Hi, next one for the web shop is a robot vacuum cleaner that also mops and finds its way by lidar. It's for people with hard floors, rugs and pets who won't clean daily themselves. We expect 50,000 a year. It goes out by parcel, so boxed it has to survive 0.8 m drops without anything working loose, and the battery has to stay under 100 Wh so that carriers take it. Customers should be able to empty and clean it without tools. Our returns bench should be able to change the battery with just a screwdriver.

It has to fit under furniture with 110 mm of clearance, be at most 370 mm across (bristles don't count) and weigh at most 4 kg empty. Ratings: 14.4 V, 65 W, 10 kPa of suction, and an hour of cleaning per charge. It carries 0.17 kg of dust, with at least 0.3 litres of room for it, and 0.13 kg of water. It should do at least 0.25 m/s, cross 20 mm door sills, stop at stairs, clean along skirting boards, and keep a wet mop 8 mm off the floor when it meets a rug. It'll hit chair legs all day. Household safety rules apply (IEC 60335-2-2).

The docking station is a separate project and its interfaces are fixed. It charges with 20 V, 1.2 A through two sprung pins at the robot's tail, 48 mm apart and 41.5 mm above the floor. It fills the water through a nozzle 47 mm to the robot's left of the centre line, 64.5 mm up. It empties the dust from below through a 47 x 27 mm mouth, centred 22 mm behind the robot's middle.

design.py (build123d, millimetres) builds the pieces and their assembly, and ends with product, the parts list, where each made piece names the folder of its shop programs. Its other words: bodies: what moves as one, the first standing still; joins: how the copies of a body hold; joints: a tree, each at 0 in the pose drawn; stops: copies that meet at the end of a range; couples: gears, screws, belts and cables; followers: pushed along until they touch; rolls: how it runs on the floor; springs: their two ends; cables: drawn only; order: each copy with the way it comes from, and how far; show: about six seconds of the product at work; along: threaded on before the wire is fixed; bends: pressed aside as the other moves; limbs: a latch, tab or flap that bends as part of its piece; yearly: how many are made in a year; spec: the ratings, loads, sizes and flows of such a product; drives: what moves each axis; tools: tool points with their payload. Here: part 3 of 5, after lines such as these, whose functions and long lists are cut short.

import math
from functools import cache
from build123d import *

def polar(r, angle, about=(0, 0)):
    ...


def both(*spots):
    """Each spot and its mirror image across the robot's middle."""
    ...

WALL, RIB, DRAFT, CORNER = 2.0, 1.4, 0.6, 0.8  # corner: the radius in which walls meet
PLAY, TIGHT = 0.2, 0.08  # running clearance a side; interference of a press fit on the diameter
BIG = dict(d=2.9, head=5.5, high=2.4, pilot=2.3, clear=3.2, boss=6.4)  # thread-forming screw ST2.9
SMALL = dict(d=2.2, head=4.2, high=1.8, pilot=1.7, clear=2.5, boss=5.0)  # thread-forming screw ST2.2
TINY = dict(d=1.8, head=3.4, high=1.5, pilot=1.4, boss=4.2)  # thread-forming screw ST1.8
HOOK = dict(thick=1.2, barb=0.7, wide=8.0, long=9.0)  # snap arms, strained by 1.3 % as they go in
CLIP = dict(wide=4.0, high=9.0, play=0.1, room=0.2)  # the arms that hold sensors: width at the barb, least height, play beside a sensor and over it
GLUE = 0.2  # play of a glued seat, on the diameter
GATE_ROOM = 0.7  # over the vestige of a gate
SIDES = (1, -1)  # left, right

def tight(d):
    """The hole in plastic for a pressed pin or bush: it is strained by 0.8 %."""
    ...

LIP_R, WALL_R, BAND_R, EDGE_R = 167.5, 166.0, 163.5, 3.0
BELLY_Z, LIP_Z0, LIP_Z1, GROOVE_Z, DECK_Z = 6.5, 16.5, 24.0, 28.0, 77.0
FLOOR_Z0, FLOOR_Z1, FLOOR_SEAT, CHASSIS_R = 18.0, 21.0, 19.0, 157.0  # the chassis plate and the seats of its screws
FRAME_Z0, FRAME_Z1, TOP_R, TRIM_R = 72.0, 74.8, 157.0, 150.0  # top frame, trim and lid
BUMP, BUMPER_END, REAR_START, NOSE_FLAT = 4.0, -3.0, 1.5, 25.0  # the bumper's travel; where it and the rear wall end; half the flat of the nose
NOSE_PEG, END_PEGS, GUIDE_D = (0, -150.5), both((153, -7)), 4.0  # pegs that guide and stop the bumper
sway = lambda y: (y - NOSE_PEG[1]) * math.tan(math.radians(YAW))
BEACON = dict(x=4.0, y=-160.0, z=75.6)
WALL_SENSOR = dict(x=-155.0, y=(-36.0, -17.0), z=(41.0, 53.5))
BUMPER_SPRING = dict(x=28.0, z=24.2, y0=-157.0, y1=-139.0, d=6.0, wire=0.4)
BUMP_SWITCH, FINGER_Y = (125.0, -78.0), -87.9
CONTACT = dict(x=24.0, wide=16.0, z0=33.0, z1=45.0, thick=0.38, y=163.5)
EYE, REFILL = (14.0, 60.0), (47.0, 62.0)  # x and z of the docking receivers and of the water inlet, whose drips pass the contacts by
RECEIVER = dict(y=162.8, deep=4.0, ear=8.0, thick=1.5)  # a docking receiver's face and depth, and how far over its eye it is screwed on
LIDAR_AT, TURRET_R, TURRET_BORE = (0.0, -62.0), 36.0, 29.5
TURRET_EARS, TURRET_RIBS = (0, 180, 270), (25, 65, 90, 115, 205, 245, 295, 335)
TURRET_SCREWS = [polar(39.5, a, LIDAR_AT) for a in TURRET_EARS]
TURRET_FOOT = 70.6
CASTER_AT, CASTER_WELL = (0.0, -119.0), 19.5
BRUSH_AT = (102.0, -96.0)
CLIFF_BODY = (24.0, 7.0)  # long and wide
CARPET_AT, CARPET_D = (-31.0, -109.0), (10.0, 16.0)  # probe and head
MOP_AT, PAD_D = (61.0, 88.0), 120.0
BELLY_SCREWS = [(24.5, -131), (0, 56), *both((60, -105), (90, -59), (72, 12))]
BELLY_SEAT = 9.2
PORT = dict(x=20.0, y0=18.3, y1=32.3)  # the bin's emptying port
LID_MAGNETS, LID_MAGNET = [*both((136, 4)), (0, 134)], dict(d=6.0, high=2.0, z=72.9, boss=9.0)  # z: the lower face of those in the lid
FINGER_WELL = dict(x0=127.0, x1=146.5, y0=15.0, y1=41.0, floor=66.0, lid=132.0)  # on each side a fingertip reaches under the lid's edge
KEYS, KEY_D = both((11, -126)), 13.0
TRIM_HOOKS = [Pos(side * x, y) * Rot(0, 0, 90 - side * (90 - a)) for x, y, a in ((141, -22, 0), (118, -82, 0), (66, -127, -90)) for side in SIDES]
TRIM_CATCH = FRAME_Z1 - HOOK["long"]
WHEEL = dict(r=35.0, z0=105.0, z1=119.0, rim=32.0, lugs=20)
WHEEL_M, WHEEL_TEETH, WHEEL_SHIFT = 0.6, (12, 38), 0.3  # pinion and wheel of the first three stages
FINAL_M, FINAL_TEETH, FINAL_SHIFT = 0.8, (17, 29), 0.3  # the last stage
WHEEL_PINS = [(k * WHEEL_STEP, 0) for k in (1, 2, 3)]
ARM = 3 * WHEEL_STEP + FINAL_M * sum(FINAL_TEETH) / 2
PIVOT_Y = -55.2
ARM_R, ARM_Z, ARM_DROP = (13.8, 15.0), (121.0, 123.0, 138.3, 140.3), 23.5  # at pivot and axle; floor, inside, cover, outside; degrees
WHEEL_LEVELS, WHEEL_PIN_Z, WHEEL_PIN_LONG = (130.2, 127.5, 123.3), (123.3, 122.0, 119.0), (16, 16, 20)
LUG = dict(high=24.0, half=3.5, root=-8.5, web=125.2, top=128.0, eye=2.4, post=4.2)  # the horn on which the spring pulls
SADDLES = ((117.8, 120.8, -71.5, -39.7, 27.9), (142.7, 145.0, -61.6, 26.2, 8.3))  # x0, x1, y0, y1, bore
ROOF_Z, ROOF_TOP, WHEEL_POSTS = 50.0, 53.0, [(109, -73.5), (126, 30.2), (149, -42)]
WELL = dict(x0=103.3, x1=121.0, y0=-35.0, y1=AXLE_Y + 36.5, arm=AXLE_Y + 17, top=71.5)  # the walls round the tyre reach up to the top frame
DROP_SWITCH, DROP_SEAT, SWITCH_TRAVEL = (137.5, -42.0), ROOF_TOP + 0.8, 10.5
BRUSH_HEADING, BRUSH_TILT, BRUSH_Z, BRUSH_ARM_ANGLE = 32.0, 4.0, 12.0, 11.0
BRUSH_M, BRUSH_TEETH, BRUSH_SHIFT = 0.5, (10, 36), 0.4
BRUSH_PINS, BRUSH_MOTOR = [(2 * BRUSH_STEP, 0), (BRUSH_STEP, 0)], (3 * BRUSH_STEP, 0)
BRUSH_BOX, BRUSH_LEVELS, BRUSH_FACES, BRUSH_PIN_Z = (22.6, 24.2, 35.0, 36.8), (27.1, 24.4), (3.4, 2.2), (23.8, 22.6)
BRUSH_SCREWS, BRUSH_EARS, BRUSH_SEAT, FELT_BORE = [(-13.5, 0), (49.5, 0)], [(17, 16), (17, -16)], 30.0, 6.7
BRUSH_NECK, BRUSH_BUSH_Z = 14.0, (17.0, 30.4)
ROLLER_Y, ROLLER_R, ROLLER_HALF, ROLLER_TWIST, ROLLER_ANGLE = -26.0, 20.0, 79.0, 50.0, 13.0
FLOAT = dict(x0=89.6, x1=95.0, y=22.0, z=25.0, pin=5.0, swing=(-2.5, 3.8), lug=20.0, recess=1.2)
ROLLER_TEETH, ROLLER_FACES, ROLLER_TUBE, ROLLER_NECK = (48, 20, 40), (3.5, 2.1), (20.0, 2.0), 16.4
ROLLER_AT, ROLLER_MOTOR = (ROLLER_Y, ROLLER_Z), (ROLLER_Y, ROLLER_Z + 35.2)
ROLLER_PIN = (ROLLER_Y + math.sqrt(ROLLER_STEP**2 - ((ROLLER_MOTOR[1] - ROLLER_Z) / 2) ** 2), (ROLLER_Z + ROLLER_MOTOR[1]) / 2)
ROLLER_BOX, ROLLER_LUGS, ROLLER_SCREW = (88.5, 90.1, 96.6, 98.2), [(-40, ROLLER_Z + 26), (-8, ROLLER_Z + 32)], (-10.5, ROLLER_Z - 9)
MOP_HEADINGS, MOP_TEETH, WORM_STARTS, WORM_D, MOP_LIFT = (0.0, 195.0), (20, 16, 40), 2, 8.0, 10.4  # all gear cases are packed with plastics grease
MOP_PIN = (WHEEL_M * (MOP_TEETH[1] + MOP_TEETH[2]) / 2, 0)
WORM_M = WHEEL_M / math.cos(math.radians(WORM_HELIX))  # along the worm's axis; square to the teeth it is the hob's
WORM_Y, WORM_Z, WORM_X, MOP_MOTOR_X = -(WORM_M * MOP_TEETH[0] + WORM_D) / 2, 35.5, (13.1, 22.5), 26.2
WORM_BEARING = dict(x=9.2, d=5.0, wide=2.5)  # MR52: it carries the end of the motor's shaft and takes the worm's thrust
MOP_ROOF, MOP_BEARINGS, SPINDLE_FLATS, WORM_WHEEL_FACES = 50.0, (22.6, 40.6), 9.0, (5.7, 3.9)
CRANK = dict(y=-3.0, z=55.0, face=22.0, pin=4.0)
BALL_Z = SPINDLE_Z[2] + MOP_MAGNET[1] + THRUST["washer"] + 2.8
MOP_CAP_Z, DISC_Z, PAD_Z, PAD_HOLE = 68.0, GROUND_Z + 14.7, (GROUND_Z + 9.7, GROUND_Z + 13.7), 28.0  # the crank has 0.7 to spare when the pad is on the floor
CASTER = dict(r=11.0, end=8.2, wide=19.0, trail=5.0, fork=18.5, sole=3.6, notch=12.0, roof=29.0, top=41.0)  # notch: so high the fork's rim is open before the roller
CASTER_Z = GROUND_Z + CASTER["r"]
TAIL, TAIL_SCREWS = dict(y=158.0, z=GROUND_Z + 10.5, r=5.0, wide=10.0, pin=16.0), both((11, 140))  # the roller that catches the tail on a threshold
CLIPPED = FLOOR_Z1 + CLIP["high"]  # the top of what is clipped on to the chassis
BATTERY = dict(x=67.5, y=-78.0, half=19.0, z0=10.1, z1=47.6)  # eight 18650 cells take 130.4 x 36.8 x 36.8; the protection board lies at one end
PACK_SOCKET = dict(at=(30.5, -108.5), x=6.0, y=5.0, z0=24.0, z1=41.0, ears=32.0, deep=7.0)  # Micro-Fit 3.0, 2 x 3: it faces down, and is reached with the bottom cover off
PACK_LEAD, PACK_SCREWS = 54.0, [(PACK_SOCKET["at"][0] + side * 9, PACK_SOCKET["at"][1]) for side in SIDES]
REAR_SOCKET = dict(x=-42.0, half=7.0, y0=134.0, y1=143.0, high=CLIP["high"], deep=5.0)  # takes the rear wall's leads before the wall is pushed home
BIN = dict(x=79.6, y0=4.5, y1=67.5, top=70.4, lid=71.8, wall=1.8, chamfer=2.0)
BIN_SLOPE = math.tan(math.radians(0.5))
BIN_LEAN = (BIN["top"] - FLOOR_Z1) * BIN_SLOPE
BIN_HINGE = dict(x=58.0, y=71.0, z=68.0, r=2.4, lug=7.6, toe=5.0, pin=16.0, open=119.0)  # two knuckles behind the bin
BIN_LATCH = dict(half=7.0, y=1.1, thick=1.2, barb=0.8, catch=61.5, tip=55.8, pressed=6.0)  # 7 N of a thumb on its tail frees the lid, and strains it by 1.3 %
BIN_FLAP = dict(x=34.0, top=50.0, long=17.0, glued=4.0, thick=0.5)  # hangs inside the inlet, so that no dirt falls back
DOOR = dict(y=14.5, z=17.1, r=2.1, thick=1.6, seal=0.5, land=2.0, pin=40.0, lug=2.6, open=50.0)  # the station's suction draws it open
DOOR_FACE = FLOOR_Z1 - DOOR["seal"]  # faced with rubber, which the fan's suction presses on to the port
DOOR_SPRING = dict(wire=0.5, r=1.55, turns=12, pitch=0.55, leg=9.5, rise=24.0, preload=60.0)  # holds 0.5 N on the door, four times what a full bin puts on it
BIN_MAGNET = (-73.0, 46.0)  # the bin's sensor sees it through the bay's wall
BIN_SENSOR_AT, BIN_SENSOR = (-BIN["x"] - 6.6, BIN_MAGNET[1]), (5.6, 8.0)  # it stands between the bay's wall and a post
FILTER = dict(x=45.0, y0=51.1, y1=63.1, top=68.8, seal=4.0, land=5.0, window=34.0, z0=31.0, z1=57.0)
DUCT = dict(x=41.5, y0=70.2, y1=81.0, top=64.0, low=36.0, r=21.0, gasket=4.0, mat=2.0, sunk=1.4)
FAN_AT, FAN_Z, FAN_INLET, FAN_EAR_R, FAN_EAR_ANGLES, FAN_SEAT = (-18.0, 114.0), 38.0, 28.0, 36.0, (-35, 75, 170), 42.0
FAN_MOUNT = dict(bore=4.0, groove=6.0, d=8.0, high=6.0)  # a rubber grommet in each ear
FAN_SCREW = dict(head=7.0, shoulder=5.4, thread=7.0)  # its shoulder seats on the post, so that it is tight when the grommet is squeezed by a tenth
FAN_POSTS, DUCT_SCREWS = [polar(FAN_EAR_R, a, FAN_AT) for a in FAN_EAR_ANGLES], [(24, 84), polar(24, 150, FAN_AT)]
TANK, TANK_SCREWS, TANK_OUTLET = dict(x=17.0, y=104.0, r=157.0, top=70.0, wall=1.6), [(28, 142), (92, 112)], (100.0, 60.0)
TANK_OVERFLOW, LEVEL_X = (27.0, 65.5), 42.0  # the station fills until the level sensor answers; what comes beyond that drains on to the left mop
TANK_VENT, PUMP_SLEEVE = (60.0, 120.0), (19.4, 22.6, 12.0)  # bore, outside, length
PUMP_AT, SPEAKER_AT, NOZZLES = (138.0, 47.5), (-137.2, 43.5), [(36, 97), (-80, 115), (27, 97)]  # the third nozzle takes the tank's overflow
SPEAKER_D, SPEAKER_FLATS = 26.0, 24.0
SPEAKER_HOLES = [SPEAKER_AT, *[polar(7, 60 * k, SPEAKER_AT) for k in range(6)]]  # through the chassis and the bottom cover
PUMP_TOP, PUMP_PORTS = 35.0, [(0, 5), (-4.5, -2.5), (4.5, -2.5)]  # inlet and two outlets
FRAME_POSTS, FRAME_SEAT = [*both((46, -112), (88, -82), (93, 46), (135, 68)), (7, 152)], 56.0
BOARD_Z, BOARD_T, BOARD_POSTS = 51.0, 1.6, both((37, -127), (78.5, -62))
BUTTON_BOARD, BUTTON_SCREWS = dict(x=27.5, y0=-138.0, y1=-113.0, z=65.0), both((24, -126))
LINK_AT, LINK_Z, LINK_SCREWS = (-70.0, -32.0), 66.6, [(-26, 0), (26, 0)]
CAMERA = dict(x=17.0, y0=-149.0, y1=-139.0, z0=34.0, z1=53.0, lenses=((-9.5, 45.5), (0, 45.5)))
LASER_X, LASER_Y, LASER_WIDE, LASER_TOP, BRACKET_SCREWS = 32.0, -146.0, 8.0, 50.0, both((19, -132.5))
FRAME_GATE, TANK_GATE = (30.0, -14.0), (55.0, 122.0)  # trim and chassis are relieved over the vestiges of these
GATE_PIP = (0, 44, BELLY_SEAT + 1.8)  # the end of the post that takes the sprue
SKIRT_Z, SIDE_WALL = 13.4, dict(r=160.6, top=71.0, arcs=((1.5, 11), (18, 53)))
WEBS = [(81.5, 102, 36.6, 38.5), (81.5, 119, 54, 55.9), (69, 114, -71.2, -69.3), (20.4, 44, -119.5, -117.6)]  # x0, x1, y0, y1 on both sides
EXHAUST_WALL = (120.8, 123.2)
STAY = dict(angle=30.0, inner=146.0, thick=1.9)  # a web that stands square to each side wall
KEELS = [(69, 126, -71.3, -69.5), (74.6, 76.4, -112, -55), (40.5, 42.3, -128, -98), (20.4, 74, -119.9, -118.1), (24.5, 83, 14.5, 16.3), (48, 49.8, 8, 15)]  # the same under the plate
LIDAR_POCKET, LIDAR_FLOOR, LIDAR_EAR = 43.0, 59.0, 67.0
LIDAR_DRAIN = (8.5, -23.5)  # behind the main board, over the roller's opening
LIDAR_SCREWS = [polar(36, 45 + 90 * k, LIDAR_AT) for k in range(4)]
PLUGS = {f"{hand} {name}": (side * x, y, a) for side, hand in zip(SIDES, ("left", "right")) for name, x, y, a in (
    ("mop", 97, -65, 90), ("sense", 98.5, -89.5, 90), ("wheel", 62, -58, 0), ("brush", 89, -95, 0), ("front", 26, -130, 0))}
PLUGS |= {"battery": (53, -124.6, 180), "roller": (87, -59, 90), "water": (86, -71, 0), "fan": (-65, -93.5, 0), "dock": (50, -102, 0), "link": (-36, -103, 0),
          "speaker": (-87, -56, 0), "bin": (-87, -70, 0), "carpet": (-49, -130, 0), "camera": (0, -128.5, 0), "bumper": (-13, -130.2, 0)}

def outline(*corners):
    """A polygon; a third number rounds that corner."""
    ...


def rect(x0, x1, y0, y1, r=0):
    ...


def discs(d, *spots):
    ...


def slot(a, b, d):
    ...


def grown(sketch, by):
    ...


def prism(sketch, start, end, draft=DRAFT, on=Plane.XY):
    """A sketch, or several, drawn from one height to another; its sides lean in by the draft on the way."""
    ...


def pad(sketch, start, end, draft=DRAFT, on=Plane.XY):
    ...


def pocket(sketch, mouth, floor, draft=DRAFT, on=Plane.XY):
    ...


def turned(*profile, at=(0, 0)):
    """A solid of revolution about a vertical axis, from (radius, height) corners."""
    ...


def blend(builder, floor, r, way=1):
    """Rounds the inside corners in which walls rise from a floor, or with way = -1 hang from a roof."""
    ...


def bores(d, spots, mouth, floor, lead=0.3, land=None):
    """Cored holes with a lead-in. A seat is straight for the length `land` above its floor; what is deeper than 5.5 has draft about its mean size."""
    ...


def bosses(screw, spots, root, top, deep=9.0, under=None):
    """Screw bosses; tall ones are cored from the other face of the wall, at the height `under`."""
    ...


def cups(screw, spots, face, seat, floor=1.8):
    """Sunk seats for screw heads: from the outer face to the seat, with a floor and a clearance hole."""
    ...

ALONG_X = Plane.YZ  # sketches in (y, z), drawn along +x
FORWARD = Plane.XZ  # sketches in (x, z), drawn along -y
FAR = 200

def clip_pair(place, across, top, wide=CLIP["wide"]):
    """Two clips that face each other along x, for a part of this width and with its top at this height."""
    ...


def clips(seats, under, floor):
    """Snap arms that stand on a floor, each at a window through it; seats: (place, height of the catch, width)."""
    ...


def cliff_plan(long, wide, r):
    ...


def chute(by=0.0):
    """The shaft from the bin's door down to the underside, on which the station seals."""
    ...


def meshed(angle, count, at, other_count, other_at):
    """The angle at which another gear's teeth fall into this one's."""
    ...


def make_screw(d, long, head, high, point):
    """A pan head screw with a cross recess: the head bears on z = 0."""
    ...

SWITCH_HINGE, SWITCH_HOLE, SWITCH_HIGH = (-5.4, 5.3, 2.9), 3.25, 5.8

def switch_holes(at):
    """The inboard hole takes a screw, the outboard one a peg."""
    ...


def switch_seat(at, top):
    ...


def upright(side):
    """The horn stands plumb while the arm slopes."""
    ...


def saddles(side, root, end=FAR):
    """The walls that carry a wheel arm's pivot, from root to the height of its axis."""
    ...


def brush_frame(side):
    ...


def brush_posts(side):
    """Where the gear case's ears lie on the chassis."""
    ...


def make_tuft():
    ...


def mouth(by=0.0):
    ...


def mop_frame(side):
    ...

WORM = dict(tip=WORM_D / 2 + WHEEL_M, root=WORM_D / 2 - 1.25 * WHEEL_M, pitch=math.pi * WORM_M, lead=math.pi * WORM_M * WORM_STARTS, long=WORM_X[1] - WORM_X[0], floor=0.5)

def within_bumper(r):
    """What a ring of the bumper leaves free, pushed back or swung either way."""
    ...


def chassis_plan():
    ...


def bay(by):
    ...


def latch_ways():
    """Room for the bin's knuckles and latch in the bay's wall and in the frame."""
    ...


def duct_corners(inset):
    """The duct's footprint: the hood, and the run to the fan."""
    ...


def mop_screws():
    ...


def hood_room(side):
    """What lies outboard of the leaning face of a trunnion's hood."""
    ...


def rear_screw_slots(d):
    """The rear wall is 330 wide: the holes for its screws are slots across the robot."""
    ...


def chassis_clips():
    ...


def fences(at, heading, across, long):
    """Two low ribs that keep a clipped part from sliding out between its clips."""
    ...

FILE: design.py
def make_chassis():
    low, top, b, spring, f, w = FLOOR_Z0, FLOOR_Z1, BATTERY, BUMPER_SPRING, FLOAT, WELL
    cell_bay = lambda by: rect(-b["x"] - 0.6 - by, b["x"] + 0.6 + by, b["y"] - b["half"] - 0.6 - by, b["y"] + b["half"] + 0.6 + by, 2 + by)
    with BuildPart() as chassis:
        pad(chassis_plan(), top, low, 0)
        pocket((discs(2 * FAR) - within_bumper(CHASSIS_R - 2.5)) & rect(-FAR, FAR, -FAR, REAR_START + 1), low, FLOOR_SEAT, 0)  # the lip strip slides here
        pocket([rect(x - 5.2 - 2 * sway(y), x + 5.2 + 2 * sway(y), y - BUMP - 5, y + BUMP + 5, 3) for x, y in (NOSE_PEG, *END_PEGS)], low, FLOOR_SEAT, 0)
        # skirts and ribs below the plate
        skirts = cell_bay(WALL) + discs(2 * CASTER_WELL + 2 * WALL + 0.4, CASTER_AT) - cell_bay(0) - discs(2 * CASTER_WELL, CASTER_AT) - rect(-f["lug"] - 2, f["lug"] + 2, -62, -50)
        pad([skirts, *[rect(s * 101.2, s * WELL["x0"], -41, 36) for s in SIDES], rect(-84, 84, 6.9, 8.8)], low, SKIRT_Z)
        pad(chute(WALL) - chute(), low, BELLY_SEAT + 1.8)
        pad([rect(s * x0, s * x1, y0, y1) for s in SIDES for x0, x1, y0, y1 in KEELS], low, SKIRT_Z + 1)
        pad(discs(4.6, GATE_PIP[:2]), low, GATE_PIP[2])
        # side walls behind the rear wall, the exhaust chamber, and ribs on the plate
        ring = discs(2 * SIDE_WALL["r"]) - discs(2 * SIDE_WALL["r"] - 5)
        sectors = [outline((0, 0), *[(s * x, y) for x, y in (polar(FAR, a), polar(FAR, b))][::s]) for a, b in SIDE_WALL["arcs"] for s in SIDES]
        behind_tank, exhaust = outline((0, 0), polar(FAR, 45), polar(FAR, 70)), rect(-58.5, -FAR, *EXHAUST_WALL) & discs(2 * SIDE_WALL["r"])
        pad((ring & (((Sketch() + sectors) & rect(-FAR, FAR, 0, EXHAUST_WALL[1])) + behind_tank)) + exhaust, top, SIDE_WALL["top"], 0.5)
        stays = [Rot(0, 0, 90 - s * (90 - STAY["angle"])) * rect(STAY["inner"], SIDE_WALL["r"] - 1, -STAY["thick"] / 2, STAY["thick"] / 2) for s in SIDES]
        pad([rect(s * x0, s * x1, y0, y1) for s in SIDES for x0, x1, y0, y1 in WEBS] + stays, top, top + 20, 0.5)
        _, end, y0, y1 = WEBS[2]
        pad([rect(s * (end - 1), s * (SADDLES[0][1] - 1), y0, y1) for s in SIDES], top, WHEEL["r"] - 1, 0.5)  # this web runs on, lower, to the wheel arm's saddle
        # battery bay and caster well
        pad(cell_bay(WALL), top, b["z1"] + WALL)
        pad(discs(2 * CASTER_WELL + 2 * WALL + 0.4, CASTER_AT), top, CASTER["roof"] + WALL)
        pad(discs(9.2, CASTER_AT), CASTER["roof"] + WALL, CASTER["top"])
        # bin bay, with notches for the bellows and the duct
        walls = prism(bay(2.8) - bay(0.4), top, FRAME_Z0, 0.5)[0]
        add(walls.cut(*prism(rect(-41, 41, -5, 10), FRAME_Z0, top + 4), *prism(rect(-DUCT["x"] - 1, DUCT["x"] + 1, 60, 75), FRAME_Z0, top + 4), *prism(latch_ways(), FRAME_Z0, BIN_HINGE["z"] - BIN_HINGE["toe"] - 0.6)))
        pad([rect(s * 65, s * 68, BIN["y0"] - 2, BIN["y0"] - 0.05) for s in SIDES], top, BIN["top"] - 4, 0.5)  # ribs that hold the bin on the duct's gasket
        for side in SIDES:
            saddles(side, top)
            well = rect(side * (w["x0"] - 2.1), side * (w["x1"] + 2), w["y0"] - 2.1, w["y1"] + 2.1) - rect(side * w["x0"], side * FAR, w["y0"], w["y1"]) - rect(side * (w["x1"] - 0.7), side * FAR, -FAR, 0)
            pad(well, top, w["top"], 0.5)  # wheel well
            x, y = WHEEL_POSTS[1]
            pad(outline(*[(side * u, v) for u, v in ((w["x1"], w["arm"]), (147, w["arm"]), (147, w["arm"] + 2), (x + 3, w["arm"] + 2), (x + 3, y), (w["x1"] + 2, y + 3), (w["x1"] + 2, w["y1"] + 1), (w["x1"], w["y1"] + 1))][::side]), top, ROOF_Z - PLAY, 0.5)
        pocket(cell_bay(0), low, b["z1"])
        pocket(discs(2 * CASTER_WELL, CASTER_AT), low, CASTER["roof"])
        pocket(chute(), low, top, 0)
        for level, way in ((low, -1), (b["z1"], -1), (CASTER["roof"], -1), (top, 1)):
            blend(chassis, level, CORNER, way)
        pocket(rect(-DUCT["x"] - 0.5, DUCT["x"] + 0.5, DUCT["y0"] - 0.1, 75), top + 5, top, 0)
        for side in SIDES:
            add(prism(rect(side * (f["x0"] - 2), side * (f["x1"] + 2.2), f["y"] - 4.6, f["y"] + 4.6), top, f["z"] + 4.6)[0] & hood_room(side))  # hood over the roller's trunnion
            x = side * spring["x"]
            pad(rect(x - 4.8, x + 4.8, -151, spring["y1"] + 1.8) - rect(x - 3.2, x + 3.2, -FAR, spring["y1"]), top, top + 7)  # trough of the bumper spring
            x, y = WHEEL_POSTS[2]
            pad(rect(side * (SADDLES[1][1] - 1), side * (x - 2.5), y - 2, y + 2), top, WHEEL["r"] - 1)  # ties the post to the saddle
            switch = (side * BUMP_SWITCH[0], BUMP_SWITCH[1])
            pad(discs(TINY["boss"], switch_holes(switch)[0]), low, top - 4.4)
            switch_seat(switch, top)
            bosses(BIG, brush_posts(side), top, BRUSH_SEAT)
        socket = REAR_SOCKET
        pad(fences(SPEAKER_AT, 90, SPEAKER_D, 4) + fences((socket["x"], (socket["y0"] + socket["y1"]) / 2), 0, socket["y1"] - socket["y0"], 9), top, top + 1.8)
        clips(chassis_clips(), low, top)
        pad(discs(PUMP_SLEEVE[1] + 3, PUMP_AT) - discs(PUMP_SLEEVE[1] - 0.4, PUMP_AT), top, top + PUMP_SLEEVE[2], 0.5)
        pad(discs(3.0, *NOZZLES), top, top + 7)
        pad(discs(GUIDE_D, NOSE_PEG, *END_PEGS), FLOOR_SEAT, LIP_Z0 + 0.1, 0)
        bosses(BIG, FRAME_POSTS, top, FRAME_SEAT - 1.8, under=low)
        bosses(BIG, both(*WHEEL_POSTS), top, ROOF_Z, under=low)
        bosses(BIG, BOARD_POSTS, top, BOARD_Z, under=low)
        bosses(BIG, FAN_POSTS, top, FAN_SEAT, under=low)
        bosses(BIG, BRACKET_SCREWS, top, CAMERA["z0"] - WALL)
        bosses(BIG, BELLY_SCREWS, low, BELLY_SEAT + 1.8, 8.6)
        pad(discs(SMALL["boss"], *TAIL_SCREWS), top, top + 4)
        bores(SMALL["pilot"], TAIL_SCREWS, low, top + 2.4)
        pocket(rect(-f["lug"] - 1, f["lug"] + 1, -60, -50), low, low + f["recess"], 0)  # the roller's lug stops here
        bores(5.3, [CASTER_AT], CASTER["roof"], CASTER["top"])
        pocket(Pos(PACK_LEAD, b["y"] - b["half"]) * rect(-5, 5, -4, 0), SKIRT_Z, low, 0)  # the pack's lead
        bosses(SMALL, PACK_SCREWS, top, PACK_SOCKET["ears"], 6.5)
        pocket(outline(*duct_corners(0.2)), top, top - DUCT["sunk"], 0)
        pocket(discs(6, TANK_GATE), top, top - GATE_ROOM, 0)
        # openings in the plate
        wells = [outline(*[(s * x, y) for x, y in ((w["x0"], w["y0"]), (120.8, w["y0"]), (120.8, -61), (142.7, -61), (142.7, w["arm"]), (w["x1"], w["arm"]), (w["x1"], w["y1"]), (w["x0"], w["y1"]))]) for s in SIDES]
        roller = rect(-101.2, 101.2, ROLLER_Y - 17.2, 1.6) + rect(-89.6, 89.6, ROLLER_Y - 27.8, ROLLER_Y) + [rect(s * 85, s * f["x0"], 0, f["y"] + 5.5) for s in SIDES]
        pocket([*wells, roller], low - CORNER, top + CORNER, 0)
        pocket([pack_socket_plan(0.2) + pack_plug_plan(2.5), discs(BRUSH_NECK + 3, *both(BRUSH_AT)), discs(14, *both(MOP_AT)), *cliff_plan(17.5, 5, 1),
                discs(SMALL["clear"], *mop_screws(), *DUCT_SCREWS, *TANK_SCREWS), *rear_screw_slots(SMALL["clear"] + 0.1), discs(3, *SPEAKER_HOLES)], low, top, 0)
        pocket([discs(SMALL["head"] + 0.6, *mop_screws(), *DUCT_SCREWS, *TANK_SCREWS), *rear_screw_slots(SMALL["head"] + 0.6)], low, FLOOR_SEAT, 0)
        pocket([discs(CARPET_D[0] + PLAY, CARPET_AT), discs(1.2, *NOZZLES)], low, top + 7, 0)
        pocket([rect(s * (f["x0"] - 0.5), s * (f["x1"] + 0.4), f["y"] - f["pin"] / 2 - 0.25, f["y"] + f["pin"] / 2 + 0.25) for s in SIDES], low, f["z"] + f["pin"] / 2 + PLAY)
    return chassis.part


def make_top_frame():
    low, top, m, w, half = FRAME_Z0, FRAME_Z1, LID_MAGNET, FINGER_WELL, HOOK["wide"] / 2
    wells = lambda by: [rect(s * (w["x0"] - by), s * (w["x1"] + by), w["y0"] - by, w["y1"] + by, 5 + by) for s in SIDES]
    face = m["z"] - PLAY  # of the magnets under the lid
    link = [(LINK_AT[0] + x, LINK_AT[1] + y) for x, y in LINK_SCREWS]
    with BuildPart() as frame:
        pad(discs(2 * TOP_R), low, top, 2)
        pad((discs(2 * TOP_R - 1) - discs(2 * TOP_R - 4) - rect(-8, 8, -FAR, 0)) & rect(-FAR, FAR, -FAR, 60), low, low - 4.6)  # stiffening rim, with a gap for the beacon's lead
        apron = discs(2 * TOP_R - 1) - discs(2 * TOP_R - 5.4)
        pad([apron & rect(s * x, s * FAR, y0, y1) for s in SIDES for x, y0, y1 in ((74, -FAR, -82), (0, -12, 28))], low, 38, 0.5)  # inner wall behind the bumper
        pad([apron & rect(0, s * FAR, -83, -11) for s in SIDES], low, 57, 0.5)
        pad([rect(s * 56, s * (56 + RIB), -145, -2) + rect(s * 30, s * 126, -92, -92 + RIB) + rect(0, s * 96, -8, -8 + RIB) for s in SIDES], low, low - 4)
        pad(discs(2 * LIDAR_POCKET + 2 * WALL, LIDAR_AT), low, LIDAR_FLOOR - WALL)
        pad(wells(WALL), low, w["floor"] - WALL)
        pad(discs(m["boss"] + 4, *LID_MAGNETS), low, face - m["high"] - 1.4)
        pad([place * rect(0.1, 2.1, -half - 1.5, half + 1.5) for place in TRIM_HOOKS], low, TRIM_CATCH - 0.05)  # the trim's hooks catch under these
        cups(BIG, FRAME_POSTS, top, FRAME_SEAT)
        pocket(discs(2 * LIDAR_POCKET, LIDAR_AT), top, LIDAR_FLOOR)
        bosses(SMALL, LIDAR_SCREWS, LIDAR_FLOOR, LIDAR_EAR - WALL, 6.5)
        seats = [Rot(0, 0, a) * rect(TURRET_R - 2.5, LIDAR_POCKET + 0.3, -0.9, 0.9) for a in TURRET_RIBS] + [Rot(0, 0, a) * rect(TURRET_R - 2.5, LIDAR_POCKET + 0.3, -2.5, 2.5) for a in TURRET_EARS]
        pad([Pos(*LIDAR_AT) * seat for seat in seats], LIDAR_FLOOR, TURRET_FOOT)  # the turret's ring stands on these all round
        bores(SMALL["pilot"], TURRET_SCREWS, TURRET_FOOT, LIDAR_FLOOR)
        bosses(SMALL, BUTTON_SCREWS, low, BUTTON_BOARD["z"] + BOARD_T, 6.5)
        bosses(SMALL, link, low, LINK_Z, 6.5)
        pocket(discs(m["boss"] + 0.7, *LID_MAGNETS), top, face, 3)
        bores(m["d"] + GLUE, LID_MAGNETS, face, face - m["high"], 0.1)
        pocket(wells(0), top, w["floor"])
        pocket(keypad_plan(0.3), top, top - 1.2, 0)
        pocket([bay(1.4) + latch_ways(), discs(KEY_D + 3, *KEYS), *[place * rect(-2.3, 0.1, -half - 0.4, half + 0.4) for place in TRIM_HOOKS]], low, top, 0)
        lead = rect(-39.5, -32.5, LIDAR_AT[1] + 6, LIDAR_AT[1] + 16, 2)
        pad(grown(lead, 1.2), LIDAR_FLOOR, LIDAR_FLOOR + 2, 0)  # a collar keeps a spill from following the lidar's lead
        pocket([lead, discs(3.5, *both(LIDAR_DRAIN))], LIDAR_FLOOR - WALL, LIDAR_FLOOR + 2, 0)
    return frame.part


def keypad_plan(by=0.0):
    return slot(*KEYS, KEY_D + 8 + 2 * by)


def make_keypad():
    with BuildPart() as keypad:
        pad(keypad_plan(), FRAME_Z1 - 1.2, FRAME_Z1, 0)
        pad(discs(KEY_D, *KEYS), FRAME_Z1, DECK_Z, 2)
        pocket(discs(KEY_D - 2, *KEYS), FRAME_Z1 - 1.2, DECK_Z - 1.6, 2)
        pad(discs(3.6, *KEYS), DECK_Z - 1.6, BUTTON_BOARD["z"] + BOARD_T + 5.3, 2)
    return keypad.part


# ======================================================================== dust, air and water


def filter_window(by=0.0):
    return rect(-FILTER["window"] - by, FILTER["window"] + by, FILTER["z0"] - by, FILTER["z1"] + by, 3 + by)


def knuckle(side, x0, x1, root, tip):
    """A hinge lug: its side view, between two faces with draft."""
    return prism(side, -FAR, FAR, 0, ALONG_X)[0] & prism(rect(x0, x1, -FAR, FAR), root, tip)[0]


def make_bin():
    top, floor, h, d, half = BIN["top"], FLOOR_Z1 + BIN["wall"], BIN_HINGE, DOOR, BIN_LATCH["half"]
    x, y, bridge = FILTER["x"] + 0.1, FILTER["y0"] - 1.6, BIN_LATCH["y"] - PLAY
    rear, low = h["y"] + h["r"] - PLAY, h["z"] - h["toe"]
    lid_lug = outline((BIN["y1"], top), (BIN["y1"], low), (rear - 0.07, low, 0.5), (rear, top))  # the open lid's tail stops on it
    door_lug = outline((d["y"] - d["r"], FLOOR_Z1), (d["y"] - d["r"] + 0.06, d["z"] - d["r"], 1.9), (d["y"] + d["r"] - 0.06, d["z"] - d["r"], 1.9), (d["y"] + d["r"], FLOOR_Z1))
    with BuildPart() as box:
        pad(bay(BIN_LEAN), top, FLOOR_Z1, 0.5)
        chamfer(box.edges().group_by(Axis.Z)[0], BIN["chamfer"])  # leads it past the gasket and the bellows
        pocket(bay(BIN_LEAN - BIN["wall"]), top, floor, 0.5)
        chamfer([e for e in box.edges() if abs(e.center().Z - floor) < 0.001], 0.8)
        pad([outline(*[(s * u, v) for u, v in ((x, BIN["y1"] - 1), (x, y), (x - 3, y), (x - 3, y - 1.9), (x + 1.9, y - 1.9), (x + 1.9, BIN["y1"] - 1))]) for s in SIDES], floor, top - 6, 0.5)  # filter guides
        pad(rect(-half - 2, half + 2, bridge - 1.6, BIN["y0"] + 0.3) - rect(-half - 0.3, half + 0.3, bridge, FAR), top, BIN_LATCH["catch"], 0.5)  # the latch catches under this bridge
        add([knuckle(lid_lug, s * (h["x"] - h["lug"] / 2), s * (h["x"] + h["lug"] / 2), top, 60) for s in SIDES])
        add([knuckle(door_lug, s * (d["pin"] / 2 - d["lug"]), s * d["pin"] / 2, FLOOR_Z1, 10) for s in SIDES])
        pocket(discs(2 + PLAY, (h["y"], h["z"])) + discs(tight(2), (d["y"], d["z"])), -FAR, FAR, 0, ALONG_X)
        pad(discs(LID_MAGNET["d"] + 4, BIN_MAGNET), floor, floor + 1.8, 0)
        bores(LID_MAGNET["d"] + GLUE, [BIN_MAGNET], FLOOR_Z1, FLOOR_Z1 + LID_MAGNET["high"] + 0.1, 0.1)
        pocket(mouth(-1), 0, -10, 0, FORWARD)
        pocket(filter_window(), -60, -75, 0, FORWARD)
        pocket(rect(-PORT["x"], PORT["x"], PORT["y0"], PORT["y1"], 3), FLOOR_Z1, floor, 0)
    return box.part


def make_bin_lid():
    top, skirt, mesh, h, c = BIN["lid"], BIN_LEAN - BIN["wall"] - 0.25, FILTER["y0"] - 1.5, BIN_HINGE, BIN_LATCH
    grips = lambda by: [rect(s * (7 - by), s * (27 + by), 16 - by, 44 + by, 5 + by) for s in SIDES]
    rim = lambda by: rect(-BIN["x"] - by, BIN["x"] + by, BIN["y0"] - by, BIN["y1"] + by - 0.6, 5 + by)
    cheek = outline((h["y"] - h["r"], top), (h["y"] - h["r"], h["z"] - h["r"], 2.3), (h["y"] + h["r"], h["z"] - h["r"], 2.3), (h["y"] + h["r"] + 0.06, top))
    face, back = c["y"], c["y"] + c["thick"]
    arm = outline((face - 0.05, top), (face, c["catch"] - 0.05), (face - c["barb"], c["catch"] - 0.05), (face - c["barb"], c["catch"] - 0.5), (face, c["tip"]), (back - 0.1, c["tip"]), (back + 0.06, top))
    with BuildPart() as lid:
        pad(bay(BIN_LEAN + 0.4) + rect(-c["half"] - 1, c["half"] + 1, face - 0.6, BIN["y0"]) + [rect(s * (h["x"] - h["pin"] / 2), s * (h["x"] + h["pin"] / 2), BIN["y1"], h["y"] + h["r"] + 0.06) for s in SIDES], top, top + WALL, 2)
        pad(rim(skirt) - rim(skirt - 1.4), top, FILTER["top"] + 0.2)
        pad(rect(-72, 72, 9.5, 9.5 + RIB), top, top - 8)  # spreads the latch's pull along the seal
        pad(rect(-FILTER["x"] + 5, FILTER["x"] - 5, mesh + 0.8, mesh + 2.4), top, FILTER["top"] + 0.2)  # holds filter and mesh down
        pad(rect(-FILTER["x"] + 5, FILTER["x"] - 5, mesh - 1.8, mesh + 0.1), top, top - 5.5, 2)  # and back on the filter's seal
        pad(grips(1.6), top, top - 8, 3)
        pocket(grips(0), top + WALL, top - 6.4, 3)
        add(knuckle(arm, -c["half"], c["half"], top, c["tip"]))
        add([knuckle(cheek, s * h["x"] + way * (h["lug"] / 2 + PLAY), s * h["x"] + way * h["pin"] / 2, top, 60) for s in SIDES for way in SIDES])
        pocket(discs(tight(2), (h["y"], h["z"])), -FAR, FAR, 0, ALONG_X)
    return lid.part


BIN_SEAL = dict(outer=BIN_LEAN + 0.4, inner=BIN_LEAN - BIN["wall"] - 0.2, thick=2.0)


def make_bin_seal():
    s = BIN_SEAL
    with BuildPart() as seal:
        pad(bay(s["outer"]) - bay(s["inner"]), BIN["lid"] - s["thick"], BIN["lid"], 0)
    return seal.part


def make_bin_flap():
    """Flat; it hangs from y = 0."""
    with BuildPart() as flap:
        pad(rect(-BIN_FLAP["x"], BIN_FLAP["x"], 0, BIN_FLAP["long"], 2), 0, BIN_FLAP["thick"], 0)
    return flap.part


def make_bin_door():
    d, under = DOOR, DOOR_FACE - DOOR["thick"]
    front, low, end = d["y"] - d["r"], d["z"] - d["r"], d["pin"] / 2 - d["lug"] - 0.3
    lug = outline((front, under + 0.6, 0.5), (front, low, 2), (d["y"] + d["r"], low, 2), (d["y"] + 6, under), (d["y"] + 6, under + 0.6))
    with BuildPart() as door:
        pad(rect(-PORT["x"] - d["land"], PORT["x"] + d["land"], d["y"] + d["r"] + PLAY, PORT["y1"] + d["land"], 3), under, DOOR_FACE, 0)
        add([knuckle(lug, s * (end - 4), s * end, under + 0.6, 10) for s in SIDES])
        pocket(discs(2 + PLAY, (d["y"], d["z"])), -FAR, FAR, 0, ALONG_X)
    return door.part


def make_door_seal():
    d = DOOR
    return make_block(-PORT["x"] - d["land"], PORT["x"] + d["land"], d["y"] + d["r"] + PLAY, PORT["y1"] + d["land"], DOOR_FACE, FLOOR_Z1, 3)


def door_spring_legs():
    """About the door's pin, which lies along z: root and tip of the leg under the door, and of the leg under the bin."""
    s, rise = DOOR_SPRING, math.radians(DOOR_SPRING["rise"])
    half = s["pitch"] * (s["turns"] - s["rise"] / 360) / 2
    long = (FLOOR_Z1 - DOOR["z"] - s["wire"] / 2 - s["r"] * math.cos(rise)) / math.sin(rise)
    root = polar(s["r"], 90 - s["rise"])
    return (Vector(0, s["r"], -half), Vector(s["leg"], s["r"], -half)), (Vector(*root, half), Vector(*polar(long, 180 - s["rise"], root), half))


def make_door_spring():
    s, legs = DOOR_SPRING, door_spring_legs()
    with BuildPart() as spring:
        pad(discs(2 * s["r"] + s["wire"] + 0.04) - discs(2 * s["r"] - s["wire"] - 0.04), legs[0][0].Z - s["wire"] / 2 - 0.02, legs[1][0].Z + s["wire"] / 2 + 0.02, 0)
        add([Solid.make_cylinder(s["wire"] / 2, (tip - root).length, Plane(root, z_dir=tip - root)) for root, tip in legs])
    return spring.part


def filter_rim(wide):
    x, z0, z1 = FILTER["x"], FLOOR_Z1 + BIN["wall"], FILTER["top"]
    return rect(-x, x, z0, z1) - rect(wide - x, x - wide, z0 + wide, z1 - wide)


def make_filter_seal():
    """Flat, about the filter's rim."""
    with BuildPart() as seal:
        pad(filter_rim(FILTER["land"]), 0, FILTER["seal"], 0)
    return seal.part


def make_filter():
    x, y0, y1, z0, z1 = FILTER["x"], FILTER["y0"], FILTER["y1"], FLOOR_Z1 + BIN["wall"], FILTER["top"]
    with BuildPart() as hepa:
        pad(filter_rim(2), -y0, -y1, 0, FORWARD)
        pad(filter_rim(FILTER["land"]), 0.8 - y1, -y1, 0, FORWARD)
        zigzag = [(-x + 1 + k * (x - 1) / 10, y0 + 1 if k % 2 else y1 - 2.5) for k in range(21)]
        pad(outline(*zigzag, *[(u, v + 1.5) for u, v in zigzag[::-1]]), z0 + 1, z1 - 1, 0)
    return hepa.part


def make_block(x0, x1, y0, y1, z0, z1, r=0):
    """A bought or die-cut block."""
    with BuildPart() as block:
        pad(rect(x0, x1, y0, y1, r), z0, z1, 0)
    return block.part


def make_duct():
    d = DUCT
    hood = lambda by: rect(-d["x"] + by, d["x"] - by, d["y0"] + by, d["y1"] - by, 3.2 - by)
    run = lambda by: discs(2 * (d["r"] - by), FAN_AT) + rect(FAN_AT[0] - d["r"] + by, FAN_AT[0] + d["r"] - by, d["y1"] - 5, FAN_AT[1])
    with BuildPart() as duct:
        pad(hood(0), FLOOR_Z1, d["top"])
        pad(run(0), FLOOR_Z1, d["low"])
        pad(discs(SMALL["boss"] + 2.2, *DUCT_SCREWS), FLOOR_Z1, FLOOR_Z1 + 8)
        pocket(hood(1.8), FLOOR_Z1, d["top"] - 1.8)
        pocket(run(1.8), FLOOR_Z1, d["low"] - 1.8)
        blend(duct, d["top"] - 1.8, CORNER, -1)
        blend(duct, d["low"] - 1.8, CORNER, -1)
        pocket(discs(FAN_INLET, FAN_AT), d["low"] - 3, d["low"], 0)
        pocket(filter_window(), -60, -d["y0"] - 4, 0, FORWARD)
        bores(SMALL["pilot"], DUCT_SCREWS, FLOOR_Z1, FLOOR_Z1 + 6.4)
    return duct.part


def make_duct_gasket():
    """Flat, about the filter window."""
    with BuildPart() as gasket:
        pad(filter_window(5) - filter_window(), 0, DUCT["gasket"], 0)
    return gasket.part


def make_duct_mat():
    """Seals the duct's foot on the chassis, and deadens it."""
    floor = FLOOR_Z1 - DUCT["sunk"]
    with BuildPart() as mat:
        pad(outline(*duct_corners(0.3)), floor, floor + DUCT["mat"], 0)
    return mat.part


def make_fan():
    """The blower's volute and motor, about its axis."""
    z = FAN_Z
    with BuildPart() as fan:
        pad(discs(64) + rect(-38, 0, 12, 32), z, z + 20, 0)
        pad([slot((0, 0), polar(FAN_EAR_R, a), 8.4) for a in FAN_EAR_ANGLES], FAN_SEAT + 2, FAN_SEAT + 4, 0)
        add(turned((0, z + 20), (21, z + 20), (21, z + 31, 2), (0, z + 31)))
        pocket(discs(60) + rect(-39, 0, 14, 30), z + 2, z + 18, 0)
        pocket(discs(26), z, z + 2, 0)
        pocket(discs(3.06), z + 18, z + 29, 0)
        pocket(discs(FAN_MOUNT["groove"], *[polar(FAN_EAR_R, a) for a in FAN_EAR_ANGLES]), z, z + 20, 0)
    return fan.part


def make_impeller():
    z = FAN_Z
    with BuildPart() as impeller:
        pad(discs(56) - discs(25), z + 3, z + 4, 0)
        pad([Rot(0, 0, 40 * k) * outline((13, -0.4), (23, 15), (22.4, 15.5), (12.6, 0.4)) for k in range(9)], z + 4, z + 10, 0)
        add(turned((0, z + 6), (4, z + 6), (7, z + 10), (28, z + 10), (28, z + 11), (4, z + 11), (4, z + 17.8), (1.5, z + 17.8), (1.5, z + 28.8), (0, z + 28.8)))
    return impeller.part


def make_fan_mount():
    bore, groove, rim, high = FAN_MOUNT["bore"] / 2, FAN_MOUNT["groove"] / 2, FAN_MOUNT["d"] / 2, FAN_MOUNT["high"]
    with BuildPart() as mount:
        add(turned((bore, 0), (rim, 0), (rim, 2), (groove, 2), (groove, 4), (rim, 4), (rim - 0.7, high), (bore, high)))
    return mount.part


def make_fan_screw():
    """A thread-forming shoulder screw: the head bears on z = 0."""
    s = FAN_SCREW
    with BuildPart() as screw:
        add(make_screw(BIG["d"], s["shoulder"] + s["thread"], s["head"], BIG["high"], BIG["pilot"]))
        pad(discs(FAN_MOUNT["bore"]), 0, -s["shoulder"], 0)
    return screw.part


def tank_plan(inset=0.0):
    t = TANK
    with BuildSketch() as plan:
        add(discs(2 * (t["r"] - inset)) & rect(t["x"] + inset, FAR, t["y"] + inset, FAR))
        fillet(plan.vertices(), 3.5 - inset)
    return plan.sketch


def make_tank():
    t = TANK
    with BuildPart() as tank:
        pad(tank_plan(), t["top"], FLOOR_Z1, 0.5)
        pocket(tank_plan(t["wall"]), t["top"], FLOOR_Z1 + t["wall"], 0.5)
        blend(tank, FLOOR_Z1 + t["wall"], CORNER)
        pad(discs(SMALL["boss"], *TANK_SCREWS), FLOOR_Z1 + 1, FLOOR_Z1 + 8)
        bores(SMALL["pilot"], TANK_SCREWS, FLOOR_Z1, FLOOR_Z1 + 6.4)
        pocket(discs(6 + GLUE, REFILL), -135, -FAR, 0, FORWARD)
        pocket(discs(4 + GLUE, TANK_OUTLET, TANK_OVERFLOW), -90, -t["y"] - 4, 0, FORWARD)
    return tank.part


def make_tank_lid():
    t = TANK
    with BuildPart() as lid:
        pad(tank_plan(), t["top"], t["top"] + t["wall"], 2)
        pad(tank_plan(t["wall"] + 0.1) - tank_plan(t["wall"] + 1.2), t["top"], t["top"] - 2, 2)
        pocket(discs(1, TANK_VENT), 60, 80, 0)
    return lid.part


def make_fitting(d, long, collar, inside=0.0):
    """A hose barb or valve with a collar at z = 0, glued into its hole along -z; `inside`: the length of a second barb there."""
    stem = d / 2 - 0.6
    tail = [(0.8, -3 - inside), (stem, -3 - inside), (stem, -3)] if inside else [(0.8, -3)]
    with BuildPart() as fitting:
        add(turned(*tail, (d / 2, -3), (d / 2, 0), (collar / 2, 0), (collar / 2, 1.2), (stem, 1.2), (stem, long), (0.8, long)))
    return fitting.part


def make_overflow_valve():
    """Its inner end is closed, and opens upward behind the lid's rim: the tank fills to this slot, 1.9 over the axis."""
    with BuildPart() as valve:
        add(make_fitting(4, 6, 6))
        add(turned((0.8, -3), (0.8, -7), (0, -7), (0, -8), (2, -8), (2, -3)))
        pocket(rect(-0.6, 0.6, -6.8, -3.6), -3, 0, 0, FORWARD)
    return valve.part


def make_vent():
    with BuildPart() as vent:
        pad(discs(8), 0, 0.2, 0)
    return vent.part


def make_pump():
    with BuildPart() as pump:
        pad(discs(20), 0, PUMP_TOP - 4, 0)
        pad(discs(2.6, *PUMP_PORTS), PUMP_TOP - 4, PUMP_TOP, 0)
        pad([rect(-12.5, -9, y - 0.2, y + 0.2) for y in (-3, 3)], 15, 17, 0)  # terminals
        pocket(discs(1.5, *PUMP_PORTS), PUMP_TOP, PUMP_TOP - 8, 0)
    return pump.part


# ======================================================================== sensors and boards


def pack_socket_plan(by=0.0):
    s = PACK_SOCKET
    return Pos(*s["at"]) * rect(-s["x"] - by, s["x"] + by, -s["y"] - by, s["y"] + by, 1 + by)


def pack_plug_plan(longer=0.0):
    """Two corners are cut off, so that it goes in one way only."""
    x, y = PACK_SOCKET["x"] - 1.1, PACK_SOCKET["y"] - 1.1 + longer
    return Pos(*PACK_SOCKET["at"]) * outline((-x, -y), (x, -y), (x, y - 1.2), (x - 1.2, y), (1.2 - x, y), (-x, y - 1.2))


def make_battery():
    b = BATTERY
    with BuildPart() as pack:
        pad(rect(-b["x"], b["x"], b["y"] - b["half"], b["y"] + b["half"], 3), b["z0"], b["z1"], 0)
        fillet(pack.edges().group_by(Axis.Z)[-1], 2)
    return pack.part


def make_battery_plug():
    with BuildPart() as plug:
        pad(pack_plug_plan(), FLOOR_Z0 - 1, PACK_SOCKET["z0"] + PACK_SOCKET["deep"], 0)
    return plug.part


def make_battery_socket():
    s = PACK_SOCKET
    with BuildPart() as socket:
        pad(pack_socket_plan(), s["z0"], s["z1"], 0)
        pad(slot(*PACK_SCREWS, 5) - discs(SMALL["clear"], *PACK_SCREWS), s["ears"], s["ears"] + 1.7, 0)
        pocket(pack_plug_plan(), s["z0"], s["z0"] + s["deep"], 0)
    return socket.part


def make_rear_plug():
    s = REAR_SOCKET
    with BuildPart() as plug:
        side = outline((1 - s["half"], 2), (s["half"] - 1, 2), (s["half"] - 1, s["high"] - 2), (s["half"] - 2, s["high"] - 1), (2 - s["half"], s["high"] - 1), (1 - s["half"], s["high"] - 2))
        pad(Pos(s["x"], FLOOR_Z1) * side, s["deep"] - s["y1"], -s["y1"] - 5, 0, FORWARD)
    return plug.part


def make_rear_socket():
    s = REAR_SOCKET
    with BuildPart() as socket:
        pad(rect(s["x"] - s["half"], s["x"] + s["half"], s["y0"], s["y1"]), FLOOR_Z1, FLOOR_Z1 + s["high"], 0)
        add(make_rear_plug(), mode=Mode.SUBTRACT)
    return socket.part


def make_lidar_base():
    with BuildPart() as base:
        pad(discs(60), LIDAR_FLOOR + 0.2, 72, 0)
        pad([slot((0, 0), (x - LIDAR_AT[0], y - LIDAR_AT[1]), 6) for x, y in LIDAR_SCREWS], LIDAR_EAR - WALL, LIDAR_EAR, 0)
        pocket(discs(SMALL["clear"], *[(x - LIDAR_AT[0], y - LIDAR_AT[1]) for x, y in LIDAR_SCREWS]), 60, 70, 0)
        pocket(discs(20.1), 72, 63, 0)
    return base.part


def make_lidar_head():
    with BuildPart() as head:
        add(turned((0, 63.1), (10, 63.1), (10, 72.3), (28, 72.3), (28, 91, 1.5), (0, 91)))
        pocket([discs(6, (-9, 81.6)), discs(8, (9, 81.6))], -30, -23, 0, FORWARD)  # laser and lens
    return head.part


def bracket_clips():
    c, middle = CAMERA, (LASER_Y + CAMERA["y1"]) / 2
    return clip_pair(Pos(0, middle), 2 * c["x"], c["z1"]) + [seat for side in SIDES for seat in clip_pair(Pos(side * LASER_X, middle), LASER_WIDE, LASER_TOP)]

def make_camera_bracket():
    c, floor, play = CAMERA, CAMERA["z0"], CLIP["play"]
    seats = [(0, c["x"] - 4, c["y0"]), *[(side * LASER_X, LASER_WIDE / 2 - 2.4, LASER_Y) for side in SIDES]]  # middle, half width and front
    half = [(c["x"] + 2, c["y0"] - 2, 1), (c["x"] + 2, LASER_Y - 1.8), (39, LASER_Y - 1.8, 1), (39, -136.5, 1), (25, -136.5), (23, -128.5, 2)]
    with BuildPart() as bracket:
        pad(outline(*half, *[(-p[0], *p[1:]) for p in half[::-1]]), floor - WALL, floor, 2)
        pad([rect(x - wide, x + wide, front - play - RIB, front - play) for x, wide, front in seats], floor, floor + 3)
        pad([rect(x - wide, x + wide, c["y1"], c["y1"] + WALL) for x, wide, _ in seats], floor, floor + 14, 0.5)
        clips(bracket_clips(), floor - WALL, floor)
        pocket(discs(BIG["clear"], *BRACKET_SCREWS), 0, 60, 0)
    return bracket.part


def make_camera():
    c = CAMERA
    with BuildPart() as camera:
        pad(rect(-c["x"], c["x"], c["y0"], c["y1"]), c["z0"], c["z1"], 0)
        pad(discs(7, *c["lenses"]), -c["y0"], -c["y0"] + 4.5, 0, FORWARD)
        pocket(discs(4, *c["lenses"]), -c["y0"] + 4.5, -c["y0"] + 3.5, 0, FORWARD)
    return camera.part


def make_line_laser():
    with BuildPart() as laser:
        pad(rect(-LASER_WIDE / 2, LASER_WIDE / 2, LASER_Y, CAMERA["y1"]), CAMERA["z0"], LASER_TOP, 0)
        pocket(discs(5, (0, 44)), -LASER_Y, -LASER_Y - 1, 0, FORWARD)
    return laser.part


def make_cliff_sensor():
    x, y = [size / 2 for size in CLIFF_BODY]
    with BuildPart() as sensor:
        pad(rect(-x, x, -y, y, 1), FLOOR_Z1, CLIPPED, 0)
        pad(rect(-8.5, 8.5, -2.3, 2.3, 1), FLOOR_Z1, FLOOR_SEAT, 0)
        pocket(discs(3.2, (-4, 0), (4, 0)), FLOOR_SEAT, FLOOR_SEAT + 1, 0)
    return sensor.part


def make_carpet_sensor():
    probe, head = CARPET_D
    with BuildPart() as sensor:
        pad(discs(probe), FLOOR_Z1, BELLY_Z + 0.5, 0)
        pad(discs(head), FLOOR_Z1, CLIPPED, 0)
    return sensor.part


def make_bin_sensor():
    x, y = [size / 2 for size in BIN_SENSOR]
    return make_block(-x, x, -y, y, FLOOR_Z1, CLIPPED)


def make_wall_sensor():
    with BuildPart() as sensor:
        pad(discs(2 * (WALL_R - WALL - 0.4)) & rect(-FAR, WALL_SENSOR["x"], *WALL_SENSOR["y"]), *WALL_SENSOR["z"], 0)
    return sensor.part


def make_beacon_receiver():
    """It looks up into the light pipe."""
    with BuildPart() as receiver:
        pad(discs(2 * (WALL_R - WALL)) & rect(-3, 3, -FAR, BEACON["y"] - 1.4), 69, 73.8, 0)
    return receiver.part


def make_dock_receiver():
    """Its eye points to +z, and its ear to -y."""
    r = RECEIVER
    with BuildPart() as receiver:
        pad(rect(-4, 4, -5, 5, 1), -r["deep"], 0, 0)
        pad(slot((0, 0), (0, -r["ear"]), 6) - discs(SMALL["clear"], (0, -r["ear"])), -r["deep"], -r["deep"] - r["thick"], 0)
        pad(discs(4.8), 0, 2.4, 0)
    return receiver.part


def make_speaker():
    """In its own closed box, with the cone downward."""
    r = SPEAKER_D / 2
    with BuildPart() as speaker:
        add(turned((0, 2), (r - 2.5, 0.6), (r - 2.5, 0), (r, 0), (r, CLIP["high"]), (0, CLIP["high"])))
        pocket([rect(-r, r, s * SPEAKER_FLATS / 2, s * FAR) for s in SIDES], 0, CLIP["high"], 0)
    return speaker.part


CONTACT_LEG, CONTACT_BEND = dict(wide=8.0, long=4.6, wall=2.0, fold=0.4), 0.8  # wall: what the legs pass before they are folded


def make_contact(folded=True):
    """A plate on z = 0 with two legs to -z, which are folded outward behind the rear wall."""
    t, half, r, leg = CONTACT["thick"], (CONTACT["z1"] - CONTACT["z0"]) / 2, CONTACT_BEND, CONTACT_LEG
    wall, fold = leg["wall"], leg["fold"]
    toe = half + fold + leg["long"] - (wall - fold) - math.pi / 2 * (fold + t / 2)
    foot = [(half - t, -wall - t, fold + t), (toe, -wall - t), (toe, -wall), (half, -wall, fold)] if folded else [(half - t, -leg["long"]), (half, -leg["long"])]
    side = [(half - t, 0, r), *foot, (half, t, r + t)]
    with BuildPart() as contact:
        pad(rect(-CONTACT["wide"] / 2, CONTACT["wide"] / 2, -half + r + t + 0.6, half - r - t - 0.6, 1), 0, t, 0)
        pad(outline(*side, *[(-c[0], *c[1:]) for c in side[::-1]]), -leg["wide"] / 2, leg["wide"] / 2, 0, ALONG_X)
        pocket(discs(2), -1, 1, 0)  # the die's pilot
    return contact.part


MAIN_BOARD = [(-58, -134), (58, -134), (58, -99), (103, -99), (103, -52), (30, -52), (30, -78), (-30, -78), (-30, -52), (-103, -52), (-103, -99), (-58, -99)]
MAIN_HOLES = [(3.2, BOARD_POSTS), (9, FRAME_POSTS[:4])]
BUTTON_OUTLINE = [(s * BUTTON_BOARD["x"], BUTTON_BOARD[y]) for s, y in ((-1, "y0"), (1, "y0"), (1, "y1"), (-1, "y1"))]
LINK_OUTLINE = [(-30, -7.5), (30, -7.5), (30, 7.5), (-30, 7.5)]
BOARD_CORNER = 2.0


def make_board(corners, holes):
    with BuildPart() as board:
        pad(outline(*[(*c, BOARD_CORNER) for c in corners]), 0, BOARD_T, 0)
        pocket([discs(d, *spots) for d, spots in holes], 0, BOARD_T, 0)
    return board.part


def make_main_board():
    x, y, _ = PLUGS["battery"]
    return make_board(MAIN_BOARD, [*MAIN_HOLES, (3.0, [(x - 3, y - 4.32)])])  # with the hole for the peg of the Micro-Fit socket


def make_button_board():
    return make_board(BUTTON_OUTLINE, [(2.5, BUTTON_SCREWS)])


def make_link_board():
    return make_board(LINK_OUTLINE, [(2.5, LINK_SCREWS)])


# ======================================================================== places

HANDS = ("left", "right")
down = lambda x, y, z: Pos(x, y, z)  # a screw driven from above
up = lambda x, y, z: Pos(x, y, z) * Rot(180, 0, 0)  # and from below
spot = lambda at, z=0, angle=0: Pos(at[0], at[1], z) * Rot(0, 0, angle)
along_y = lambda x, y, z, way=1: Plane((x, y, z), x_dir=(1, 0, 0), z_dir=(0, way, 0)).location
point = lambda place, *at: [round(v, 3) for v in (place * Pos(*at)).position]
axis_of = lambda place: [round(v, 5) for v in Plane(place).z_dir]


def train(angle, count, at, stages):
    """Angles of the gears that drive one, from the motor on to the output; stages, from the output back to the motor: (pinion, wheel, place)."""
    angles = []
    for pinion, wheel, where in stages:
        angle, count, at = meshed(angle, count, at, pinion, where), wheel, where
        angles.append(angle)
    return angles[::-1]


ARMS = [Plane((0, PIVOT_Y, WHEEL["r"]), x_dir=(0, 1, 0), z_dir=(side, 0, 0)).location * upright(-side) for side in SIDES]
AXLES = [arm * Pos(ARM, 0) for arm in ARMS]
wheel_angles = train(0, FINAL_TEETH[1], (ARM, 0), [(FINAL_TEETH[0], WHEEL_TEETH[1], WHEEL_PINS[2]), *[(*WHEEL_TEETH, at) for at in (*WHEEL_PINS[1::-1], (0, 0))]])
WHEEL_CLUSTERS = [arm * spot(at, z, a) for arm in ARMS for at, z, a in zip(WHEEL_PINS, WHEEL_LEVELS, wheel_angles[1:])]
WHEEL_MOTORS = [arm * Pos(0, 0, ARM_Z[0]) for arm in ARMS]

BRUSHES = [brush_frame(side) for side in SIDES]
brush_turns = [-BRUSH_ARM_ANGLE - 180 - BRUSH_HEADING, 180 + BRUSH_ARM_ANGLE + BRUSH_HEADING]
BRUSH_HUBS = [frame * Rot(0, 0, a) for frame, a in zip(BRUSHES, brush_turns)]
TUFTS = [hub * Rot(0, 0, 120 * k) for hub in BRUSH_HUBS for k in range(3)]
RISE = round(-min((place * make_tuft()).bounding_box().min.Z for place in TUFTS), 2)  # of the body's datum over the floor
raised = lambda at: [round(v, 3) for v in Vector(*at) + Vector(0, 0, RISE)]
brush_angles = [train(a, BRUSH_TEETH[1], (0, 0), [(*BRUSH_TEETH, at) for at in (*BRUSH_PINS[::-1], BRUSH_MOTOR)]) for a in brush_turns]
BRUSH_CLUSTERS = [frame * spot(at, z, a) for frame, angles in zip(BRUSHES, brush_angles) for at, z, a in zip(BRUSH_PINS, BRUSH_LEVELS, angles[1:])]
BRUSH_MOTORS = [frame * up(*BRUSH_MOTOR, BRUSH_BOX[3]) for frame in BRUSHES]

GEARBOX = ALONG_X.location
ROLLER, ROLLER_IDLE = GEARBOX * spot(ROLLER_AT, 0, ROLLER_ANGLE), GEARBOX * spot(ROLLER_AT) * Rot(0, 180, 0)
roller_angles = train(ROLLER_ANGLE, ROLLER_TEETH[2], ROLLER_AT, [(ROLLER_TEETH[1], ROLLER_TEETH[0], ROLLER_PIN), (WHEEL_TEETH[0], 0, ROLLER_MOTOR)])
ROLLER_CLUSTER, ROLLER_CAN = GEARBOX * spot(ROLLER_PIN, ROLLER_BOX[1] + 0.2, roller_angles[1]), GEARBOX * spot(ROLLER_MOTOR, ROLLER_BOX[0], 90)

MOPS = [mop_frame(side) for side in SIDES]
worm_wheel_angle = -90 + math.degrees((WORM_X[0] + 2 * WORM["pitch"] - MOP_PIN[0]) / (WORM_M * MOP_TEETH[0] / 2))
SPINDLES = [frame * Rot(0, 0, meshed(worm_wheel_angle, MOP_TEETH[1], MOP_PIN, MOP_TEETH[2], (0, 0))) for frame in MOPS]
WORM_WHEELS = [frame * spot(MOP_PIN, MOP_BEARINGS[0] + 5.4, worm_wheel_angle) for frame in MOPS]
WORMS = [frame * Plane((WORM_X[0], WORM_Y, WORM_Z), x_dir=(0, 1, 0), z_dir=(1, 0, 0)).location for frame in MOPS]
WORM_TAILS = [worm * Pos(0, 0, WORM_BEARING["x"] - WORM_X[0]) for worm in WORMS]
MOP_MOTORS = [frame * Plane((MOP_MOTOR_X, WORM_Y, WORM_Z), x_dir=(0, 0, 1), z_dir=(-1, 0, 0)).location for frame in MOPS]
LIFTS = [frame * Plane((CRANK["face"], CRANK["y"], CRANK["z"]), x_dir=(0, -1, 0), z_dir=(-1, 0, 0)).location for frame in MOPS]
MOP_SPRING = dict(d=6.0, wire=0.5, z0=BALL_Z + 1.7, long=MOP_CAP_Z - BALL_Z - 1.7)  # 3 N on the floor

SWITCH_SEATS = [(at, FLOOR_Z1) for at in both(BUMP_SWITCH)] + [(at, DROP_SEAT) for at in both(DROP_SWITCH)]
SWITCHES = [up(*at, z + SWITCH_HIGH) if over else spot(at, z, 180) for (at, z), over in zip(SWITCH_SEATS, (True, False, False, True))]  # one of each pair lies on its other face
LEVERS = [place * Pos(*SWITCH_HINGE) * Rot(0, 0, 12.5) for place in SWITCHES]
CASTER_AXLE = Plane((0, CASTER_AT[1] - CASTER["trail"], CASTER_Z), x_dir=(0, 1, 0), z_dir=(1, 0, 0)).location
TAIL_AXLE = GEARBOX * Pos(TAIL["y"], TAIL["z"])
LINK = up(*LINK_AT, LINK_Z)
PUMP = spot(PUMP_AT, FLOOR_Z1, -50)
FLAP = Pos(0, BIN["y0"] + BIN["wall"] - (BIN_FLAP["top"] - FLOOR_Z1) * BIN_SLOPE, BIN_FLAP["top"]) * Rot(-89.5, 0, 0)
DOOR_AXIS, LID_AXIS = GEARBOX * Pos(DOOR["y"], DOOR["z"]), GEARBOX * Pos(BIN_HINGE["y"], BIN_HINGE["z"])
on_tank = lambda x, z: along_y(x, TANK["y"] + (TANK["top"] - z) * BIN_SLOPE, z, -1)  # the tank's front wall
RECEIVER_BACK = RECEIVER["y"] - RECEIVER["deep"] - RECEIVER["thick"]
SPRING_Y, SPRING_Z = PIVOT_Y, WHEEL["r"] + LUG["high"]
